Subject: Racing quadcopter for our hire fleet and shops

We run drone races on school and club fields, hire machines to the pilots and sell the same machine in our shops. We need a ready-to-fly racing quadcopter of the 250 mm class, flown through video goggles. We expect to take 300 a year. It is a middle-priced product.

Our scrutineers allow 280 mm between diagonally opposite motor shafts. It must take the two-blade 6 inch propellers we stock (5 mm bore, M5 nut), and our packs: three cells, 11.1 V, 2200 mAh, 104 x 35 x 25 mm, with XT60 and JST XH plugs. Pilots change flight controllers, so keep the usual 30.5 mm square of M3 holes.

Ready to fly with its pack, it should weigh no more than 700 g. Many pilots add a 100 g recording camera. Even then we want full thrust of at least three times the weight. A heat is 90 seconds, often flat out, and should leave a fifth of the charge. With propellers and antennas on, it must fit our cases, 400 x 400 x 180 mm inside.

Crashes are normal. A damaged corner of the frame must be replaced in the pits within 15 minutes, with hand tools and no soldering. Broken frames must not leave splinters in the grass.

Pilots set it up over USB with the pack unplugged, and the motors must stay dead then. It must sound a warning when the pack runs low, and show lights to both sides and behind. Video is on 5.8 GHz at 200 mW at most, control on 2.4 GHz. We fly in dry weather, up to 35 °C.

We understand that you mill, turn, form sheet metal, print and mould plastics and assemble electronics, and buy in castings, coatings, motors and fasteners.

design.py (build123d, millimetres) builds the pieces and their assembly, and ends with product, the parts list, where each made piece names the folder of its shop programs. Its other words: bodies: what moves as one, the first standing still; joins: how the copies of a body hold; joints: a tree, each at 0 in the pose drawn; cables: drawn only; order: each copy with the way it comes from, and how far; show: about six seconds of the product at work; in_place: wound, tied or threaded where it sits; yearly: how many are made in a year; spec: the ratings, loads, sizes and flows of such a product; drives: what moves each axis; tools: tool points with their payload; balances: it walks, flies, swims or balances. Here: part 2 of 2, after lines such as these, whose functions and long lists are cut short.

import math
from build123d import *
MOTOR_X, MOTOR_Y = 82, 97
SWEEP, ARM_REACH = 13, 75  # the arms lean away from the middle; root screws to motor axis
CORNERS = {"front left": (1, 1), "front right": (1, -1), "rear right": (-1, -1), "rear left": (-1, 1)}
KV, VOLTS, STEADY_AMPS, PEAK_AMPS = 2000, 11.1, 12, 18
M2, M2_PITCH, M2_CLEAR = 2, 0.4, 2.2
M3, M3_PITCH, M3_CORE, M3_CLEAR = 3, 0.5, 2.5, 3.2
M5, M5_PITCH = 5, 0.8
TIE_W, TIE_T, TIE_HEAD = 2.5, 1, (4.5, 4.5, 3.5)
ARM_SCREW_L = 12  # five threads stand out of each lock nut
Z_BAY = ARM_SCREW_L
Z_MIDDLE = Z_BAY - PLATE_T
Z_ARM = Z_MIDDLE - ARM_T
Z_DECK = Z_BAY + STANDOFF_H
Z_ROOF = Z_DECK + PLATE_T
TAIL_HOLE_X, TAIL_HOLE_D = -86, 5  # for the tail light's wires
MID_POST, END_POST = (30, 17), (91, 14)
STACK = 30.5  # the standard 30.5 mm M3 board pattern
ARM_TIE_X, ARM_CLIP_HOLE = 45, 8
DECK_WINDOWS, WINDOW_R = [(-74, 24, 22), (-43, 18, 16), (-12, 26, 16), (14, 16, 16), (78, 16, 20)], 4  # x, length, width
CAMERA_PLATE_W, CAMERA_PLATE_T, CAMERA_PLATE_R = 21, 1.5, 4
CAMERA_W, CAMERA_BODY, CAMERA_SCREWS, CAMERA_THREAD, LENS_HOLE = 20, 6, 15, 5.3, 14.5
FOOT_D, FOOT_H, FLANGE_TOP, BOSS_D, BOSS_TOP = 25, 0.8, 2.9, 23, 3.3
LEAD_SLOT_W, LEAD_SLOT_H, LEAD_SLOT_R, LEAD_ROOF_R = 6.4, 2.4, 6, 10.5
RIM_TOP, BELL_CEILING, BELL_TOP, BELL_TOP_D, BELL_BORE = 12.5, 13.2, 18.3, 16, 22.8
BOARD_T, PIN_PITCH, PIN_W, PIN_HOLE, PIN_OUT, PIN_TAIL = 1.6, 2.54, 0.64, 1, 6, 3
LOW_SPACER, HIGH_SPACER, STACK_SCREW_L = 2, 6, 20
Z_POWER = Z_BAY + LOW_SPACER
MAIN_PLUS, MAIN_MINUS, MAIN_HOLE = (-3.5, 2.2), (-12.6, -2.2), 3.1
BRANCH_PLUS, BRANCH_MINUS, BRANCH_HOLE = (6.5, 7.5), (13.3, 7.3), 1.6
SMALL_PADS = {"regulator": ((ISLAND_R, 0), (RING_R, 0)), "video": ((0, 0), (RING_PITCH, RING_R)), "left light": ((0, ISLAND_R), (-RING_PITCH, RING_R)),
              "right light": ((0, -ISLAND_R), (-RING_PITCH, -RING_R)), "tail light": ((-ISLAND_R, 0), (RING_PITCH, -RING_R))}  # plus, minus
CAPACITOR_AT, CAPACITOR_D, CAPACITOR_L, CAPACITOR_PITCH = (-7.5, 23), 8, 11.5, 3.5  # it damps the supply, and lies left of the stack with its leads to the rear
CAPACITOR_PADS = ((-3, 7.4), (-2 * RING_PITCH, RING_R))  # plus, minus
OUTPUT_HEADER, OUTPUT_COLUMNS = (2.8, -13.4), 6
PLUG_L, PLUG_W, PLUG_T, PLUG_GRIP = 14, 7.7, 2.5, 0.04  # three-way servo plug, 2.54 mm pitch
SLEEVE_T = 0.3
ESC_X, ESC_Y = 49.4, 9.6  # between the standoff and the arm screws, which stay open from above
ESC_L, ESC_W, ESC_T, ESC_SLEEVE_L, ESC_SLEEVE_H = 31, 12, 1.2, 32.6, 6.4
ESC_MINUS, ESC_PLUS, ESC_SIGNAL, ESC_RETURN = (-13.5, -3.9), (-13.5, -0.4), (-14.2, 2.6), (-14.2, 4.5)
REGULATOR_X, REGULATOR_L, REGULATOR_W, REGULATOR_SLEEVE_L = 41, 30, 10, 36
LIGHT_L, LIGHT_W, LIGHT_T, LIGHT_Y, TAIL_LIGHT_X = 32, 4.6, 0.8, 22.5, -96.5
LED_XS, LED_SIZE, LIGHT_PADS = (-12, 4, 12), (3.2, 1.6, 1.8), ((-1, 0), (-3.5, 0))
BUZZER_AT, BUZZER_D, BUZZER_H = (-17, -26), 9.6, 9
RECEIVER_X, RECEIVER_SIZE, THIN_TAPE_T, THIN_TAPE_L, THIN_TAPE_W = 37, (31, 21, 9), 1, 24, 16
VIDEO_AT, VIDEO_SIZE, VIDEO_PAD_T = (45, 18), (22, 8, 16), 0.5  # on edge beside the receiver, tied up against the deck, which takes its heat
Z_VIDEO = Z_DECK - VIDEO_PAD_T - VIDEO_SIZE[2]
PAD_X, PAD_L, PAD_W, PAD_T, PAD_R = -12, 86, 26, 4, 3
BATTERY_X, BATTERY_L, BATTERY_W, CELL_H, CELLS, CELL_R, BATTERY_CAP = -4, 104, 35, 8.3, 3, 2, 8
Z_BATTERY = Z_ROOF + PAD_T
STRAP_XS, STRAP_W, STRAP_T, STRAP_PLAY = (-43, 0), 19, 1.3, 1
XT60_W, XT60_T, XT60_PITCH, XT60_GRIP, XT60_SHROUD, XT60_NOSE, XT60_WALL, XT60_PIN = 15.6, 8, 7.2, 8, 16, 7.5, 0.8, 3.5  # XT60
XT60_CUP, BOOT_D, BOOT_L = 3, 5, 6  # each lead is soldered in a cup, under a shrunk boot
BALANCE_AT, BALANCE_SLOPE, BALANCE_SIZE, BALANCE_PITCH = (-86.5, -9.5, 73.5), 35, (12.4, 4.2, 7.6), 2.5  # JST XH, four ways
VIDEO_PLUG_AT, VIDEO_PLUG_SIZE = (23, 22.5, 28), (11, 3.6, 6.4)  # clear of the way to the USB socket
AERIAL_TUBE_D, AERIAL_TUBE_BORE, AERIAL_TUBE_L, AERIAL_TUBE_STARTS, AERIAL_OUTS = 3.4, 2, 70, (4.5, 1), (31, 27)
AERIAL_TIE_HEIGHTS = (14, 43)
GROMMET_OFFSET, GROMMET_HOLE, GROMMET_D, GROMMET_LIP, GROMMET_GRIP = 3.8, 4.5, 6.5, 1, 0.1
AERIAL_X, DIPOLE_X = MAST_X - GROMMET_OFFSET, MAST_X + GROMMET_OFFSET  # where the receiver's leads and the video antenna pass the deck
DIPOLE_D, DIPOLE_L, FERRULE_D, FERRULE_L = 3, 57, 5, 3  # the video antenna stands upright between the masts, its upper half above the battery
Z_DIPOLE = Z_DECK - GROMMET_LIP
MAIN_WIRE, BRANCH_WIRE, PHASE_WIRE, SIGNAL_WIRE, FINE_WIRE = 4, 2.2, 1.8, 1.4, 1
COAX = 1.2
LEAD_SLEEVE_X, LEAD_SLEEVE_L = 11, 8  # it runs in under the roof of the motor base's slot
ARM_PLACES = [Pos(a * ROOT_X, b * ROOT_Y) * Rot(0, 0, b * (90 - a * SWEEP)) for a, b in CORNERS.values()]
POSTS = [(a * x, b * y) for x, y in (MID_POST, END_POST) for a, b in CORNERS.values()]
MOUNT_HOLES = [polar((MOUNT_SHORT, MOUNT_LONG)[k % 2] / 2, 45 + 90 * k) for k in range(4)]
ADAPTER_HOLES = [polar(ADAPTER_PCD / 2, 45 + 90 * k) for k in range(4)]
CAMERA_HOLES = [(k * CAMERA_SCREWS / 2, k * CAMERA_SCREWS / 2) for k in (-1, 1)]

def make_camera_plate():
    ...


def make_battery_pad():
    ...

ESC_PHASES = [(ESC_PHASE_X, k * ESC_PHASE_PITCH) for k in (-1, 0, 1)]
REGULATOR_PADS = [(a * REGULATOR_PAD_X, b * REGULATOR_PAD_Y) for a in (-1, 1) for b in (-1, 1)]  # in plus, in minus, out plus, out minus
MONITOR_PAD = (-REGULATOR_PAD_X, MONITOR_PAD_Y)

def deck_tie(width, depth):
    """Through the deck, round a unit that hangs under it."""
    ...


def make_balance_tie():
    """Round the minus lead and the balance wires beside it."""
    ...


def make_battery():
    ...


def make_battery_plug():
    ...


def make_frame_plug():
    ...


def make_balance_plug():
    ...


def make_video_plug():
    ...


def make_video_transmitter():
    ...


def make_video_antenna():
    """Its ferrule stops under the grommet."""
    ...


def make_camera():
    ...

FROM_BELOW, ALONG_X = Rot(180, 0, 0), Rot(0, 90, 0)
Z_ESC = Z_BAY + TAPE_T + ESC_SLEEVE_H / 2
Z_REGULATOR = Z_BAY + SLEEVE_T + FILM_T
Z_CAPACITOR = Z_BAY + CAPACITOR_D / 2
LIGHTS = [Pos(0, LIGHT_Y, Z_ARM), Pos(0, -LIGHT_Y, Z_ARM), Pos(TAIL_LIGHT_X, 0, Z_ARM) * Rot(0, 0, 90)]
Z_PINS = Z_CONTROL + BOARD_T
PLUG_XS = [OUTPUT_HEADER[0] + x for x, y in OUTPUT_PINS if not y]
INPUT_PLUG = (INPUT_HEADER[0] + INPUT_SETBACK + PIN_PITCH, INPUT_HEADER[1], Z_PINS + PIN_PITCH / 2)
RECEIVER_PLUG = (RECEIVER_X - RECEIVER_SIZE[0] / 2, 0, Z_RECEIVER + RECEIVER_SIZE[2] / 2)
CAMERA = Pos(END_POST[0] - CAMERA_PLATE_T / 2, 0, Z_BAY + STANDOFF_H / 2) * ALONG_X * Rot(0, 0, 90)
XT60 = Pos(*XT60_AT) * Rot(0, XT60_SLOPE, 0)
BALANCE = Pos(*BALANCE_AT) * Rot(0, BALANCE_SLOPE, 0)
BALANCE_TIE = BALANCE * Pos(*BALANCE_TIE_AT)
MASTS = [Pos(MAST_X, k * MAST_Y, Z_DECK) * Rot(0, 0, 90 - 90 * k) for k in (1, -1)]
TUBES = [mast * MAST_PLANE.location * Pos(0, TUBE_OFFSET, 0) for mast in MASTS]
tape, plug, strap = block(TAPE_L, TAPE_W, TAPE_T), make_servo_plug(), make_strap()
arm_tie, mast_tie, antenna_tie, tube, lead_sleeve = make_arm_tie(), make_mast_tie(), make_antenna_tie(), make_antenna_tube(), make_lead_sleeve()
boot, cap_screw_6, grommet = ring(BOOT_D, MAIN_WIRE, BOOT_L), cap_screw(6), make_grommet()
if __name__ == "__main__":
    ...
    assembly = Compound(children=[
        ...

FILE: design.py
        Pos(*VIDEO_AT, Z_VIDEO) * make_video_transmitter(),  # Video transmitter-1
        Pos(*VIDEO_AT, Z_DECK) * deck_tie(VIDEO_SIZE[1], Z_DECK - Z_VIDEO),  # Transmitter tie-1
        *[Pos(x, 0, Z_DECK) * grommet for x in (DIPOLE_X, AERIAL_X)],  # Grommet
        Pos(DIPOLE_X, 0, Z_DIPOLE) * make_video_antenna(),  # Video antenna-1
        Pos(*VIDEO_PLUG_AT) * make_video_plug(),  # Video plug-1
        CAMERA * make_camera_plate(),  # Camera plate-1
        CAMERA * make_camera(),  # Camera-1
        *[CAMERA * Pos(*at, CAMERA_PLATE_T) * cap_screw_6 for at in CAMERA_HOLES],  # Camera screw
        *[at * mast_tie for at in MASTS],  # Mast tie
        *[at * Pos(0, 0, z) * tube for at, z in zip(TUBES, AERIAL_TUBE_STARTS)],  # Antenna tube
        *[at * Pos(0, 0, z + start - 4) * Rot(0, 90 * k, 0) * antenna_tie for at, k, start in zip(TUBES, (1, -1), AERIAL_TUBE_STARTS) for z in AERIAL_TIE_HEIGHTS],  # Antenna tie
        Pos(PAD_X, 0, Z_ROOF) * make_battery_pad(),  # Battery pad-1
        Pos(BATTERY_X, 0, Z_BATTERY) * make_battery(),  # Battery-1
        *[Pos(x, 0, Z_DECK) * strap for x in STRAP_XS],  # Battery strap
        XT60 * make_battery_plug(),  # Battery plug-1
        XT60 * make_frame_plug(),  # Frame plug-1
        *[XT60 * Pos(x, k * XT60_PITCH / 2, 0) * ALONG_X * boot for x in (-XT60_GRIP - BOOT_L, XT60_SHROUD) for k in (-1, 1)],  # Plug boot
        BALANCE * make_balance_plug(),  # Balance plug-1
        BALANCE_TIE * make_balance_tie(),  # Balance tie-1
    ])

# ---- Wiring
RED, BLACK, WHITE, YELLOW, GREY = "#d8281e rubber", "black rubber", "white rubber", "#e0b020 rubber", "#a8adb8 rubber"


def point(place, *at):
    return tuple((place * Pos(*at)).position)


def wire(d, finish, *points):
    """A wire through the points, running smoothly from each to the next."""
    spots = [Vector(p) for p in points]
    legs = [(b - a).normalized() for a, b in zip(spots, spots[1:])]
    ways = [legs[0], *[(a + b).normalized() for a, b in zip(legs, legs[1:])], legs[-1]]
    return {"d": d, "finish": finish, "through": [["frame", [round(v, 2) for v in p], [round(v, 3) for v in w]] for p, w in zip(spots, ways)]}


def shifted(points, by):
    return [tuple(Vector(p) + Vector(by)) for p in points]


def beside(points, gap):
    """The same run, that far to its left in plan."""
    spots = [Vector(p) for p in points]
    ways = [spots[min(k + 1, len(spots) - 1)] - spots[max(k - 1, 0)] for k in range(len(spots))]
    return [tuple(p + Vector(-w.Y, w.X, 0).normalized() * gap) for p, w in zip(spots, ways)]


def power_wires():
    pad, rear, lying, wires = Z_POWER + BOARD_T, BATTERY_X - BATTERY_L / 2, Z_BAY + MAIN_WIRE / 2, []
    tied = lambda y, z: [point(BALANCE_TIE, x, y, z) for x in (TIE_W, -TIE_W / 2)]
    loops = {1: [(rear, 9, 72), (-60, 8.5, 70.5), (-67, 7, 66.8), (-76, 5, 65.4), (-93, 4, 71), (-106, 3.6, 81.5), (-120.5, 3.6, 86.8), (-128, 3.6, 85.4), (-130.5, 3.6, 80)],
             -1: [(rear, -8, 57), (-60, -7.5, 57.2), (-67, -5.2, 59.8), *tied(0, 0), (-90, -3.6, 76.2), (-104, -3.6, 84.3), (-120.5, -3.6, 88.5), (-128.3, -3.6, 86.3), (-130.8, -3.6, 80.3)]}  # limp silicone leads, looped at about two diameters
    for side, finish, (x, y) in ((1, RED, MAIN_PLUS), (-1, BLACK, MAIN_MINUS)):
        pole = lambda along: point(XT60, along, side * XT60_PITCH / 2, 0)
        wires.append(wire(MAIN_WIRE, finish, *loops[side], pole(-XT60_GRIP - BOOT_L - 2), pole(-XT60_GRIP - BOOT_L + 1), pole(XT60_CUP - XT60_GRIP)))
        wires.append(wire(MAIN_WIRE, finish, pole(XT60_SHROUD - XT60_CUP), pole(XT60_SHROUD + BOOT_L), pole(XT60_SHROUD + 12), (-89, side * 3, 33.5), (-84.5, y, 25), (-79, y, 17), (-69, y, lying),
                          (-58, y, lying), (-45, y, lying), (-34, y, lying + 1), (-22, y, pad + MAIN_WIRE / 2), (x - 3, y, pad + MAIN_WIRE / 2), (x, y, pad + MAIN_WIRE / 2)))
    for k, finish in enumerate((BLACK, BLACK, BLACK, RED)):  # balance taps
        x, level = (CELLS / 2 - k) * BALANCE_PITCH, (CELLS / 2 - k) * FINE_WIRE
        wires.append(wire(FINE_WIRE, finish, (rear, -12, 57.3 + 1.2 * level), (-61, -10.8, 57.3 + 1.2 * level), (-67.5, -8, 60 + 1.2 * level), *tied(-(MAIN_WIRE + FINE_WIRE) / 2, level),
                          point(BALANCE, 9.3, 2.4, level - 2.4), point(BALANCE, 6.3, 1, level - 6.7), point(BALANCE, x + 1, 0.2, 0.8 * level - 6.8), point(BALANCE, x, 0, -BALANCE_SIZE[2] / 2)))
    low, high = pad + BRANCH_WIRE / 2, Z_ESC + (ESC_T + BRANCH_WIRE) / 2
    for a, b in CORNERS.values():
        for finish, start, (u, v) in ((RED, [(*BRANCH_PLUS, low), (11, 9.8, low), (19, 10.3, low)], ESC_PLUS), (BLACK, [(*BRANCH_MINUS, low), (19, 7.4, low)], ESC_MINUS)):
            run = [*start, (26, ESC_Y + v + 0.4, low + 2.2), (32, ESC_Y + v, high), (ESC_X + u, ESC_Y + v, high)]
            wires.append(wire(BRANCH_WIRE, finish, *[(a * x, b * y, z) for x, y, z in run]))
    return wires


def phase_wires():
    wires, pad, lying = [], Z_ESC + (ESC_T + PHASE_WIRE) / 2, Z_MIDDLE + PHASE_WIRE / 2
    on_arm = lambda x, y, z: point(ARM_PLACES[0], x, y, z)
    loop = [(72.5, 10, pad), (79.5, 14, pad - 1), (82.5, 22, pad - 2.5), (80.5, 31.5, Z_BAY + 3.5), (76, 39.5, Z_BAY + 1.6), on_arm(26, -0.6, lying + 0.3)]
    for k, (x, y) in zip((-1, 0, 1), ESC_PHASES):
        across, sleeved = k * PHASE_WIRE, lying + SLEEVE_T
        run = [(ESC_X + x, ESC_Y + y, pad), (ESC_X + ESC_SLEEVE_L / 2, ESC_Y + 0.85 * y, pad), *beside(loop, 1.1 * across), on_arm(ARM_TIE_X - 7, across, lying), on_arm(ARM_TIE_X + 4, across, lying),
               on_arm(ARM_REACH - LEAD_SLEEVE_X - LEAD_SLEEVE_L, across, sleeved), on_arm(ARM_REACH - LEAD_SLEEVE_X, across, sleeved),
               on_arm(ARM_REACH - (LEAD_SLOT_R + LEAD_ROOF_R) / 2, across, Z_MIDDLE + BOSS_TOP - 1)]
        wires += [wire(PHASE_WIRE, BLACK, *[(a * x, b * y, z) for x, y, z in run]) for a, b in CORNERS.values()]
    return wires


def plug_pole(column, row):
    """A wire's rise out of a plug on the output header; row -1 is the outer one."""
    x, y, z = PLUG_XS[column], OUTPUT_HEADER[1] + row * PIN_PITCH, Z_PINS + PIN_PITCH + PLUG_L
    return [(x, y, z), (x, y - 0.2, z + 1)]


def signal_wires():
    wires, pad, top = [], Z_ESC + (ESC_T + SIGNAL_WIRE) / 2, Z_PINS + PIN_PITCH + PLUG_L
    runs = {(-1, -1): [(-2.5, -27, 24.5), (-5, -24.5, 18), (-9.5, -21, 17.2), (-16, -20.1, 17.5), (-21.5, -16.5, 18.5)],
            (-1, 1): [(-0.5, -27.5, 24), (-2.5, -24, 20), (-7, -21, 20), (-16, -20.1, 20), (-21, -15.5, 21.2), (-22, -4, 21), (-22.3, 6, 21)],
            (1, -1): [(2.5, -28.5, 23.5), (5.5, -25, 16.5), (11, -24, 15.5), (18.5, -21.5, 17.5), (22.5, -16.5, 18.5)],
            (1, 1): [(6, -26.5, 26), (7.5, -24.5, 21.5), (10, -21.5, 20), (15, -20.3, 20), (20.5, -15.5, 20.5), (21.5, -5, 20.5), (21.8, 6, 20.5)]}
    arches = {-1: [(0, -17.8, 3.6), (0, -21.5, 4.6), (0, -25, 2), (0.5, -26.5, -6)], 1: [(1, -13.3, 4), (1, -18, 5), (1.3, -23, 4.5), (1.5, -26, 1), (1.8, -27, -6.5)]}
    for column, ((a, b), run) in enumerate(runs.items()):
        x = PLUG_XS[column]
        for finish, row, (u, v), by in ((WHITE, -1, ESC_SIGNAL, (0, 0, 0)), (BLACK, 1, ESC_RETURN, (1.2, 0.1, 1.3))):
            arch, y = shifted(arches[row], (x, 0, top)), ESC_Y + v
            wires.append(wire(SIGNAL_WIRE, finish, *plug_pole(column, row), *arch, *shifted(run, by), (a * 25.5, b * (y - 0.8 - b / 2), pad + 0.3),
                              (a * 30, b * (y - 0.9), pad), (a * 33, b * (y - 0.3), pad), (a * (ESC_X + u), b * y, pad)))
    for finish, row, k in ((RED, 0, 1), (BLACK, 1, -1)):  # buzzer
        x = PLUG_XS[5]
        wires.append(wire(SIGNAL_WIRE, finish, *plug_pole(5, row), (x + 1.5 + k, -17.5, top + 4.5), (x + 3.5 + k, -24, top + 2), (x + 5 + k, -28, top - 7), (x + 2.5 + k, -29, 20.5 - k), (3, -29, 17.5 - k),
                          (-6, -27.5 - k, 15.5), (BUZZER_AT[0] + BUZZER_D / 2 - 0.1, BUZZER_AT[1] - k, 14.5)))
    x, y, z = RECEIVER_PLUG
    for finish, k in ((WHITE, -1), (RED, 0), (BLACK, 1)):  # receiver: signal, 5 V, return
        out = k * SIGNAL_WIRE
        wires.append(wire(SIGNAL_WIRE, finish, (x - PLUG_L, y + k * PIN_PITCH, z), (x - PLUG_L - 1.5, y + k * PIN_PITCH, z), (0, out + 3, 39.5), (-4.5, out + 5.5, 34), (-10, out + 3, 32.5), (-13.5 - out, -2.5, 35.5), (-8, -7, 40.5 + out), (0.5, -6, 43 + out),
                          (10, -9, 43.5 + out), (21, -13, 43 + out), (31, -12.8, 42.5 + out), (40.5 + out / 2, -12.8, 39 + out), (45 + out, -12.5, 31), (42 + out, -9 + out, 25.5 - out / 2),
                          (INPUT_PLUG[0] + PLUG_L + 2, INPUT_PLUG[1] + k * PIN_PITCH, INPUT_PLUG[2]), (INPUT_PLUG[0] + PLUG_L, INPUT_PLUG[1] + k * PIN_PITCH, INPUT_PLUG[2])))
    return wires


def small_wires():
    wires, pad, fine = [], Z_POWER + BOARD_T + SIGNAL_WIRE / 2, Z_POWER + BOARD_T + FINE_WIRE / 2
    regulator, light = Z_REGULATOR + ESC_T + SIGNAL_WIRE / 2, Z_ARM + LIGHT_T + FINE_WIRE / 2
    (px, py, pz), front, inner = VIDEO_PLUG_AT, VIDEO_AT[0] + VIDEO_SIZE[0] / 2, VIDEO_AT[1] - VIDEO_SIZE[1] / 4
    for k, finish in enumerate((RED, BLACK)):
        side, (u, v), (p, q), pin = 2 * k - 1, REGULATOR_PADS[k], REGULATOR_PADS[2 + k], OUTPUT_HEADER[1] + k * PIN_PITCH
        wires.append(wire(SIGNAL_WIRE, finish, (*SMALL_PADS["regulator"][k], pad), (17, 1.2 * v, pad), (22.5, v, regulator + 0.3), (REGULATOR_X + u, v, regulator)))
        wires.append(wire(SIGNAL_WIRE, finish, (REGULATOR_X + p, q, regulator), (60, q, regulator + 0.3), (64.5, q, 17.5), (65, q + 0.5, 23), (61, q + 3.5, 25.5), (50, q + 4.5, 24.5), (36, q + 5, 25.5), (24, q + 4.5, 25.5),
                          (15.5, q + 1.5, 27), (13 - q, -2.5, 31.5), (14.5 - q, -4, 39), (10.5, pin + 5, 44 - k), (PLUG_XS[4] + 1, pin + 2, 43 - k / 2), plug_pole(4, k)[0]))
        x, y = SMALL_PADS["video"][k]
        wires.append(wire(SIGNAL_WIRE, finish, (x, y, pad), (x + 1.5, y + 3, pad + 1), (5.5 + 2 * k, 19.5, 17.5 - k / 2), (11 + 2 * k, py, 20 - k), (13 + 1.5 * k, py, 25 - k * 2), (px - 7, py, pz - 0.6 - side * 1.5), (px - VIDEO_PLUG_SIZE[0] / 2, py, pz - side * 1.5)))
        wires.append(wire(SIGNAL_WIRE, finish, (px + VIDEO_PLUG_SIZE[0] / 2, py, pz - side * 1.5), (31.5, py, pz - 0.5 - side * 1.5), (36 + k, 20, 26.5 - side), (38.5 + 2 * k, inner + 0.5, 27.5 - k / 2), (39 + 2 * k, inner, Z_VIDEO)))
        for name, b in (("left light", 1), ("right light", -1)):
            (x, y), u = SMALL_PADS[name][k], LIGHT_PADS[k][0]
            wires.append(wire(FINE_WIRE, finish, (x, y, fine), (u, b * 15.8, fine), (u, b * 17.6, 14.5), (u, b * 18.3, 11.2), (u, b * 20, light + 0.3), (u, b * LIGHT_Y, light)))
        (x, y), (u, v, _) = SMALL_PADS["tail light"][k], point(LIGHTS[2], *LIGHT_PADS[k], 0)
        wires.append(wire(FINE_WIRE, finish, (x, y, fine), (-7 + 4 * k, -2 - 8.5 * k, fine + 2.4), (-15, -3.6 - 1.3 * k, 20.4), (-27, -1 - 1.1 * k, 19.6), (-38, -1 - k, 19.5), (-51, -1 - k, 20.3), (-66, -2 - k, 19), (-73, -5 - k / 2, 16 + k), (-80, -4.7 - k, 14.2),
                          (TAIL_HOLE_X + 1.5, -1.2 * k, 13), (TAIL_HOLE_X - 0.7, -k, 10.3), (-91, v, light), (u, v, light)))
    u, v = MONITOR_PAD  # battery monitor: from behind the regulator's 10k resistor to the third way of its plug
    wires.append(wire(FINE_WIRE, YELLOW, (REGULATOR_X + u, v, regulator - 0.2), (22.5, v, regulator), (19.8, -4.6, 17), (19.3, -8.5, 19.8), (19.3, -13.5, 23), (18, -19, 30), (12, -22.5, 36), (8, -22.5, 42.5),
                      (PLUG_XS[4], OUTPUT_HEADER[1] - PIN_PITCH - 1.8, 42.5), plug_pole(4, -1)[0]))
    for k, finish in zip((-1, 0, 1), (RED, BLACK, YELLOW)):  # camera: 5 V, return, video
        up, back = k * FINE_WIRE, END_POST[0] - CAMERA_PLATE_T / 2 - CAMERA_BODY
        wires.append(wire(FINE_WIRE, finish, (back, 0, 36 + up), (back - 3, 1, 36 + up), (75, 8.5, 36 + up), (66, 14.5, 35.5 + up), (front + 3, inner, 34.5 + up), (front, inner, 34.5 + up)))
    wires.append(wire(COAX, BLACK, (front, inner, 41), (front + 2.5, inner - 0.5, 40.3), (61.5, 11, 36.5), (DIPOLE_X, 4.5, 35.5), (DIPOLE_X, 0.6, 39), (DIPOLE_X, 0, Z_DIPOLE - FERRULE_L)))  # video antenna
    for k, finish, tube, start, out, curl in zip((1, -1), (GREY, BLACK), TUBES, AERIAL_TUBE_STARTS, AERIAL_OUTS, (-1, 6)):  # receiver antennas
        end = start + AERIAL_TUBE_L
        wires.append(wire(COAX, finish, (RECEIVER_X + RECEIVER_SIZE[0] / 2, k, 38.8), (54.8, k, 39.8), (55.6, k * 0.8, 42.5), (AERIAL_X, k * 0.7, Z_DIPOLE), (AERIAL_X + 0.2, k * 0.7, Z_ROOF + GROMMET_LIP),
                          (57, k * 1.6, 51.4), point(tube, 0, 0, start), point(tube, 0, 0, start + 6), point(tube, 0, 0, end - 6), point(tube, 0, 0, end), point(tube, curl / 3, 0, end + out / 2), point(tube, curl, 0, end + out)))
    return wires


def capacitor_wires():
    pad = Z_POWER + BOARD_T + SIGNAL_WIRE / 2
    bows = [[(-10.1, 21.4, 18.5), (-11.5, 18.7, 19.2), (-11, 15.6, 19.4), (-7.9, 12.2, 18.2)], [(-10.2, 21.7, 15.5), (-11.6, 18.9, 16.6), (-10.8, 15.7, 16.8)]]
    return [wire(SIGNAL_WIRE, finish, (*CAPACITOR_AT, Z_CAPACITOR + k * CAPACITOR_PITCH / 2), *bow, (*at, pad)) for finish, k, bow, at in zip((RED, BLACK), (1, -1), bows, CAPACITOR_PADS)]


# ---- Product
def copies(name, count, motor=0):
    """The copies of a piece, or those of one motor where each has count of them."""
    return [f"{name}-{motor * count + k + 1}" for k in range(count)]


def put(names, way=(0, 0, 1), travel=30):
    return {"put": [names] if isinstance(names, str) else names, "from": [round(v, 4) for v in way], "travel": travel}


def made(folder, material, finish, **more):
    return {"folder": folder, "material": material, "finish": finish, **more}


def bought(name, material, finish, grams, **more):
    return {"bought": name, "material": material, "finish": finish, "grams": grams, **more}


def thread(male, d, pitch, start, end):
    return {"male": male, "d": d, "pitch": pitch, "from": list(start), "to": list(end)}


DOWN = (0, 0, -1)
PROPELLER_NAMES = ["Propeller CW-1", "Propeller CCW-1", "Propeller CW-2", "Propeller CCW-2"]


MOTOR = f"brushless outrunner motor 2206, {KV} rpm/V, {PEAK_AMPS} A, 2 to 4 cells"
MOTOR_FIXED, MOTOR_TURNING = ("Motor base", "Stator lamination", "Stator winding", "Lead sleeve"), ("Rotor bell", "Flux ring", "End ring", "Motor shaft")


def rotor(k):
    return [f"{name}-{k + 1}" for name in (*MOTOR_TURNING, "Propeller adapter", "Propeller nut")] + copies("Adapter screw", 4, k) + [PROPELLER_NAMES[k]]


def corner_joins(k):
    return [*[[screw, f"Motor base-{k + 1}", "glue"] for screw in copies("Motor screw", 4, k)],  # medium thread locker
            *[[screw, f"Rotor bell-{k + 1}", "glue"] for screw in copies("Adapter screw", 4, k)],  # medium thread locker
            [f"Arm tie-{k + 1}", f"Arm-{k + 1}", "tie"], [f"Controller tape-{k + 1}", "Middle plate-1", "glue"], [f"Controller sleeve-{k + 1}", f"Controller tape-{k + 1}", "glue"]]


def corner_steps(k):
    n = k + 1
    return [{"group": f"motor {n}", "steps": [{"put": [f"{name}-{n}" for name in MOTOR_FIXED + MOTOR_TURNING]}, put(f"Propeller adapter-{n}"), put(copies("Adapter screw", 4, k))]},
            {"group": f"speed controller {n}", "steps": [{"put": [f"Speed controller-{n}"]}, put(f"Controller sleeve-{n}", (1, 0, 0), 45)]}]


FRAME, SHRINK, TIE = ("aluminium 7075-T6", "black anodised"), "polyolefin", ("miniature nylon cable tie, 2.5 mm strap, 4.5 mm head", "pa66", "black plastic", 0.3)
TORQUE_PER_AMP = 60 / (2 * math.pi * KV)
LEDS = copies("Red LED", len(LIGHTS) * len(LED_XS))
XT60_WAY = Vector(point(XT60, 1, 0, 0)) - XT60.position

product = {
    "name": "250 mm racing quadcopter",
    "yearly": 300,
    "pieces": {
        "Bottom plate": made("bottom_plate", *FRAME),
        "Middle plate": made("middle_plate", *FRAME),
        "Deck": made("deck", *FRAME),
        "Arm": made("arm", *FRAME),
        "Camera plate": made("camera_plate", *FRAME),
        "Standoff": made("standoff", "aluminium 6061-T6", "black anodised"),
        "Propeller adapter": made("adapter", "aluminium 7075-T6", "aluminium"),
        "Power board": made("power_board", "FR4", "copper"),
        "Flight controller": made("flight_controller", "FR4", "black plastic"),
        "Speed controller": made("speed_controller", "FR4", "green plastic"),
        "Regulator": made("regulator", "FR4", "green plastic"),
        "Light board": made("light_board", "FR4", "black plastic"),
        "Battery pad": made("battery_pad", "foam", "#1c1e2c foam"),
        "Antenna tube": made("antenna_tube", "PP", "white plastic"),
        # The eight parts of one motor, 30 g in all
        "Motor base": bought(MOTOR, "aluminium", "aluminium", 5, threads=[thread(False, M3, M3_PITCH, (*at, 0), (*at, BOSS_TOP)) for at in MOUNT_HOLES]),
        "Stator lamination": bought(MOTOR, "electrical steel", "steel", 8),
        "Stator winding": bought(MOTOR, "copper", "copper", 4.5),
        "Lead sleeve": bought(MOTOR, SHRINK, "black rubber", 0.1),
        "Rotor bell": bought(MOTOR, "aluminium", "aluminium", 3.5, threads=[thread(False, M2, M2_PITCH, (*at, BELL_TOP), (*at, BELL_CEILING)) for at in ADAPTER_HOLES]),
        "Flux ring": bought(MOTOR, "steel", "blackened steel", 7.4),
        "End ring": bought(MOTOR, "aluminium", "aluminium", 0.3),
        "Motor shaft": bought(MOTOR, "stainless steel", "steel", 1.2),
        "Propeller CW": bought("two-blade propeller 6 x 3 inch, 5 mm bore, clockwise", "PA6-GF30", "#8f96a6 plastic", 4.5),
        "Propeller CCW": bought("two-blade propeller 6 x 3 inch, 5 mm bore, anticlockwise", "PA6-GF30", "#8f96a6 plastic", 4.5),
        "Arm screw": {"bought": f"ISO7380 M3x{ARM_SCREW_L}", "finish": "steel"},
        "Arm nut": {"bought": "ISO10511 M3", "finish": "blackened steel"},
        "Standoff screw": {"bought": "ISO7380 M3x12", "finish": "blackened steel"},
        "Deck screw": {"bought": "ISO7380 M3x6", "finish": "blackened steel"},
        "Motor screw": {"bought": "ISO7380 M3x6"},
        "Adapter screw": {"bought": "ISO4762 M2x5", "finish": "blackened steel"},
        "Camera screw": {"bought": "ISO4762 M2x6", "finish": "blackened steel"},
        "Propeller nut": bought("low nylon-insert lock nut M5, DIN 985", "steel", "zinc steel", 1.1, threads=[thread(False, M5, M5_PITCH, (0, 0, 0), (0, 0, 5))]),
        "Stack screw": bought("nylon button head screw M3 x 20", "pa66", "black plastic", 0.2, threads=[thread(True, M3, M3_PITCH, (0, 0, 0), (0, 0, -STACK_SCREW_L))]),
        "Stack nut": bought("nylon hexagon nut M3", "pa66", "black plastic", 0.05, threads=[thread(False, M3, M3_PITCH, (0, 0, 0), (0, 0, 2.4))]),
        "Plate spacer": bought("round spacer M3 x 3, bore 3.2, outside 6, nylon", "pa66", "black plastic", 0.07),
        "Low spacer": bought("round spacer M3 x 2, bore 3.2, outside 6, nylon", "pa66", "black plastic", 0.05),
        "High spacer": bought("round spacer M3 x 6, bore 3.2, outside 6, nylon", "pa66", "black plastic", 0.14),
        "Plug boot": bought("heat-shrink tube 6 mm, thick wall", SHRINK, "black rubber", 0.05, flexible=True),
        "Controller sleeve": bought("heat-shrink tube 16 mm, white", SHRINK, "#dfe2ea plastic", 0.5, flexible=True),
        "Regulator sleeve": bought("heat-shrink tube 13 mm, clear", SHRINK, "clear", 0.4, flexible=True),
        "Controller tape": bought("double-sided foam tape 4 mm", "foam", "#d0d2d8 foam", 0.2),
        "Receiver tape": bought("double-sided foam tape 1 mm", "foam", "black foam", 0.1),
        "Insulating film": bought("self-adhesive polyester insulating film 0.25 mm", "PET", "clear", 0.1),
        "Thermal pad": bought("self-adhesive thermal pad 0.5 mm, 3 W/m K", "silicone", "dark grey rubber", 0.2),
        "Grommet": bought("miniature rubber grommet for a 4.5 mm hole, bore 3", "rubber", "black rubber", 0.1),
        **{name: bought(*TIE, flexible=True) for name in ("Arm tie", "Regulator tie", "Main lead tie", "Mast tie", "Receiver tie", "Transmitter tie")},
        **{name: bought(*TIE) for name in ("Antenna tie", "Balance tie")},
        "Output header": bought("pin header 3x6, 2.54 mm pitch, straight", "brass in pbt", "black plastic", 1.1),
        "Input header": bought("pin header 1x3, 2.54 mm pitch, angled", "brass in pbt", "black plastic", 0.2),
        "Servo plug": bought("servo plug, three ways, 2.54 mm pitch", "pbt", "black plastic", 0.4),
        "Red LED": bought("red LED 1206, 2 V 20 mA", "epoxy", "#ff2a1a plastic", 0.02),
        "Supply capacitor": bought("low-ESR polymer electrolytic capacitor 470 uF 25 V, 16 milliohm, 8 x 11.5, sleeved, on 22 AWG leads", "aluminium", "black plastic", 1),
        "Buzzer": bought("active buzzer 5 V 30 mA, 9.6 mm", "ppo", "black plastic", 1),
        "Receiver": bought("2.4 GHz receiver 5 V 70 mA, sum signal, two antennas", "abs", "black plastic", 8),
        "Video transmitter": bought("5.8 GHz video transmitter 7-17 V 2.2 W input, 200 mW radiated at most, finned case, 5 V camera outlet", "aluminium", "black anodised", 6),
        "Video antenna": bought("5.8 GHz sleeve dipole on a coaxial lead", "pvc", "black plastic", 1.2),
        "Video plug": bought("micro two-pole plug pair 10 A, polarised", "pa66", "#b02838 plastic", 1),  # two mated halves, drawn as one

        "Camera": bought("board camera 20 mm, 5 V 80 mA, M12 lens", "abs", "black plastic", 8, threads=[thread(False, M2, M2_PITCH, (*at, 0), (*at, -CAMERA_THREAD)) for at in CAMERA_HOLES]),
        "Battery": bought("lithium polymer battery pack 3S 11.1 V 2200 mAh 45C", "pouch cells", "#d9dde4 plastic", 180),  # a racing pack: it has no protection board of its own
        "Battery strap": bought("hook-and-loop strap 19 wide, cut to 170", "fabric", "#c8587a fabric", 3),
        "Battery plug": bought("XT60 connector, socket half, 60 A", "pa66", "#f0c040 plastic", 3.5),
        "Frame plug": bought("XT60 connector, pin half, 60 A", "pa66", "#2c2e34 plastic", 3.5),
        "Balance plug": bought("JST XH plug, four ways", "pa66", "white plastic", 0.4),
    },
    "bodies": {"frame": ["Bottom plate-1"], **{f"{name} rotor": rotor(k) for k, name in enumerate(CORNERS)}},
    "joins": [
        *[join for k in range(4) for join in corner_joins(k)],
        *[[f"{screw}-{k + 1}", f"Standoff-{k + 1}", "glue"] for screw in ("Standoff screw", "Deck screw") for k in range(len(POSTS))],  # medium thread locker
        *[[light, "Bottom plate-1", "glue"] for light in copies("Light board", 3)],
        *[[led, f"Light board-{k // len(LED_XS) + 1}", "solder"] for k, led in enumerate(LEDS)],
        ["Output header-1", "Flight controller-1", "solder"], ["Input header-1", "Flight controller-1", "solder"],
        # The plugs hold by sprung contacts, and pull off by hand
        *[[plug, "Output header-1", "press"] for plug in copies("Servo plug", OUTPUT_COLUMNS)], ["Servo plug-7", "Input header-1", "press"], ["Servo plug-8", "Receiver-1", "press"],
        # Tapes and pads stick by their own adhesive
        ["Regulator tie-1", "Middle plate-1", "tie"], ["Regulator tie-1", "Regulator sleeve-1", "tie"], ["Main lead tie-1", "Middle plate-1", "tie"], ["Buzzer-1", "Middle plate-1", "glue"],
        ["Receiver tape-1", "Deck-1", "glue"], ["Receiver-1", "Receiver tape-1", "glue"], ["Thermal pad-1", "Deck-1", "glue"], ["Insulating film-1", "Regulator-1", "glue"],
        *[[tie, held, "tie"] for tie, unit in (("Receiver tie-1", "Receiver-1"), ("Transmitter tie-1", "Video transmitter-1")) for held in ("Deck-1", unit)],
        *[[grommet, "Deck-1", "snap"] for grommet in copies("Grommet", 2)], ["Video antenna-1", "Grommet-1", "press"],
        *[[mast, "Deck-1", "tie"] for mast in copies("Mast tie", 2)],
        *[[tie, f"{held}-{k // 2 + 1}", "tie"] for k, tie in enumerate(copies("Antenna tie", 4)) for held in ("Mast tie", "Antenna tube")],
        ["Supply capacitor-1", "Middle plate-1", "glue"],  # bedded in neutral-cure silicone
        ["Battery pad-1", "Deck-1", "glue"], *[[strap, held, "tie"] for strap in copies("Battery strap", 2) for held in ("Deck-1", "Battery-1")],
    ],
    "joints": [{"name": name, "type": "hinge", "on": "frame", "moves": f"{name} rotor", "at": [a * MOTOR_X, b * MOTOR_Y, Z_MIDDLE], "axis": [0, 0, -a * b]} for name, (a, b) in CORNERS.items()],
    "drives": [{"joint": name, "by": [f"Stator winding-{k + 1}", f"Flux ring-{k + 1}"], "rated": round(TORQUE_PER_AMP * STEADY_AMPS, 3), "peak": round(TORQUE_PER_AMP * PEAK_AMPS, 3),
                "speed": round(6 * KV * VOLTS), "brake": False} for k, name in enumerate(CORNERS)],  # speed without load; about nine tenths of it with the propeller
    "tools": [{"on": "Deck-1", "at": [DECK_WINDOWS[-1][0], 0, Z_ROOF], "payload_kg": 0.1}],
    "balances": True,
    # Rails: 11.1 V, 60 A at most, from the battery through the XT60 pair and 12 AWG leads to the power board; pulling the XT60 is the hard stop.
    #        5 V, 2 A, from the regulator to the flight controller's header; 3.3 V, 150 mA, made on the flight controller; each speed controller makes its own 3.3 V.
    # Protection: there is no fuse. A third wire in the regulator's plug lets the flight controller watch the pack and sound the buzzer at 3.5 V a cell.
    #        It starts behind 10k on the regulator, so it gives 1.3 mA at most, whichever way and on whichever column the plug sits.
    #        The regulator and the USB socket each feed the 5 V rail through a Schottky diode, which drops 0.3 V; so USB cannot power the pack's rail or the drives.
    #        A 470 uF capacitor on its own pair of pads on the power board damps the surge when the pack is plugged in.
    # Motors: each is held just under 15 A by the setting of its 18 A speed controller, fed by an 18 AWG pair, with three 20 AWG phase wires and a two-wire throttle lead from the output header.
    # Gyro and accelerometer: on the flight controller. Receiver: three-wire lead to the input header. Buzzer: switched on the header's last column.
    # Lights and video transmitter: 11.1 V pairs from the power board. Camera: three wires from the transmitter. Video antenna: a coaxial lead. There are no brakes, encoders or fans.
    "cables": power_wires() + phase_wires() + signal_wires() + small_wires() + capacitor_wires(),
    "order": [
        *[step for k in range(4) for step in corner_steps(k)],
        *[{"group": f"light {k + 1}", "steps": [{"put": [f"Light board-{k + 1}"]}, put(copies("Red LED", len(LED_XS), k))]} for k in range(len(LIGHTS))],
        {"group": "regulator", "steps": [{"put": ["Regulator-1"]}, put("Insulating film-1", DOWN), put("Regulator sleeve-1", (1, 0, 0), 45)]},
        {"group": "flight controller", "steps": [{"put": ["Flight controller-1"]}, put(["Output header-1", "Input header-1"])]},
        {"group": "camera", "steps": [{"put": ["Camera plate-1"]}, put("Camera-1", (-1, 0, 0)), put(copies("Camera screw", 2), (1, 0, 0))]},
        {"group": "deck", "steps": [{"put": ["Deck-1"]}, put(copies("Grommet", 2)), put("Video antenna-1", DOWN, 70), put("Receiver tape-1", DOWN), put("Receiver-1", DOWN), put("Servo plug-8", (-1, 0, 0)),
                                    put("Thermal pad-1", DOWN), put("Video transmitter-1", DOWN), {"put": copies("Mast tie", 2) + ["Receiver tie-1", "Transmitter tie-1"], "in_place": "threaded"}]},
        {"put": ["Bottom plate-1"]},
        *[put(f"@light {k + 1}") for k in range(len(LIGHTS))], put(copies("Plate spacer", 12) + copies("Arm", 4)), put("Middle plate-1"),
        put(copies("Arm screw", 16)), put(copies("Arm nut", 16), DOWN),
        *[put(f"@motor {n}") for n in range(1, 5)], put(copies("Motor screw", 16), DOWN),
        put(copies("Stack screw", 4), DOWN), put(copies("Low spacer", 4)), put("Power board-1"), put("Supply capacitor-1"), put(copies("High spacer", 4)),
        put("@regulator"), {"put": ["Regulator tie-1", "Main lead tie-1"], "in_place": "tied"}, put("Buzzer-1"),
        put(copies("Controller tape", 4)), *[put(f"@speed controller {n}") for n in range(1, 5)], {"put": copies("Arm tie", 4), "in_place": "tied"},
        put("@flight controller"), put(copies("Stack nut", 4)), *[put(plug) for plug in copies("Servo plug", OUTPUT_COLUMNS)], put("Servo plug-7", (1, 0, 0), 10), put("Video plug-1"),
        put(copies("Standoff", 8), travel=40), put(copies("Standoff screw", 8), DOWN), put("@camera", travel=45), put("@deck", travel=40), put(copies("Deck screw", 8)),
        put(copies("Antenna tube", 2)[0], (-1, 0, 0)), put(copies("Antenna tube", 2)[1], (1, 0, 0)), {"put": copies("Antenna tie", 4), "in_place": "tied"},
        put(copies("Plug boot", 2, 1), -XT60_WAY), put("Frame plug-1", -XT60_WAY), put(PROPELLER_NAMES), put(copies("Propeller nut", 4)),
        put("Battery pad-1"), put("Battery-1", travel=40), {"put": copies("Battery strap", 2), "in_place": "wound"},
        # The pack comes with its plugs and boots on their leads, and is plugged in last; they are put one by one
        put("Balance plug-1"), {"put": ["Balance tie-1"], "in_place": "tied"}, put("Battery plug-1", -XT60_WAY), put(copies("Plug boot", 2), -XT60_WAY),
    ],
    "show": [{"light": True, "seconds": 0.5},
             {"move": dict.fromkeys(CORNERS, 360), "seconds": 1.5},
             {"move": dict.fromkeys(CORNERS, 1800), "seconds": 2, "steady": True},
             {"move": {name: 3240 - 360 * a for name, (a, b) in CORNERS.items()}, "seconds": 2, "steady": True}],
    "spec": {"grams": 550, "volts": VOLTS, "mates": [["Flight controller-1", f"holes {STACK}"], ["Propeller adapter-1", "M5"]],
             "loads": [{"on": f"Motor base-{k + 1}", "newtons": 10, "way": [0, 0, 1]} for k in range(4)]},
}
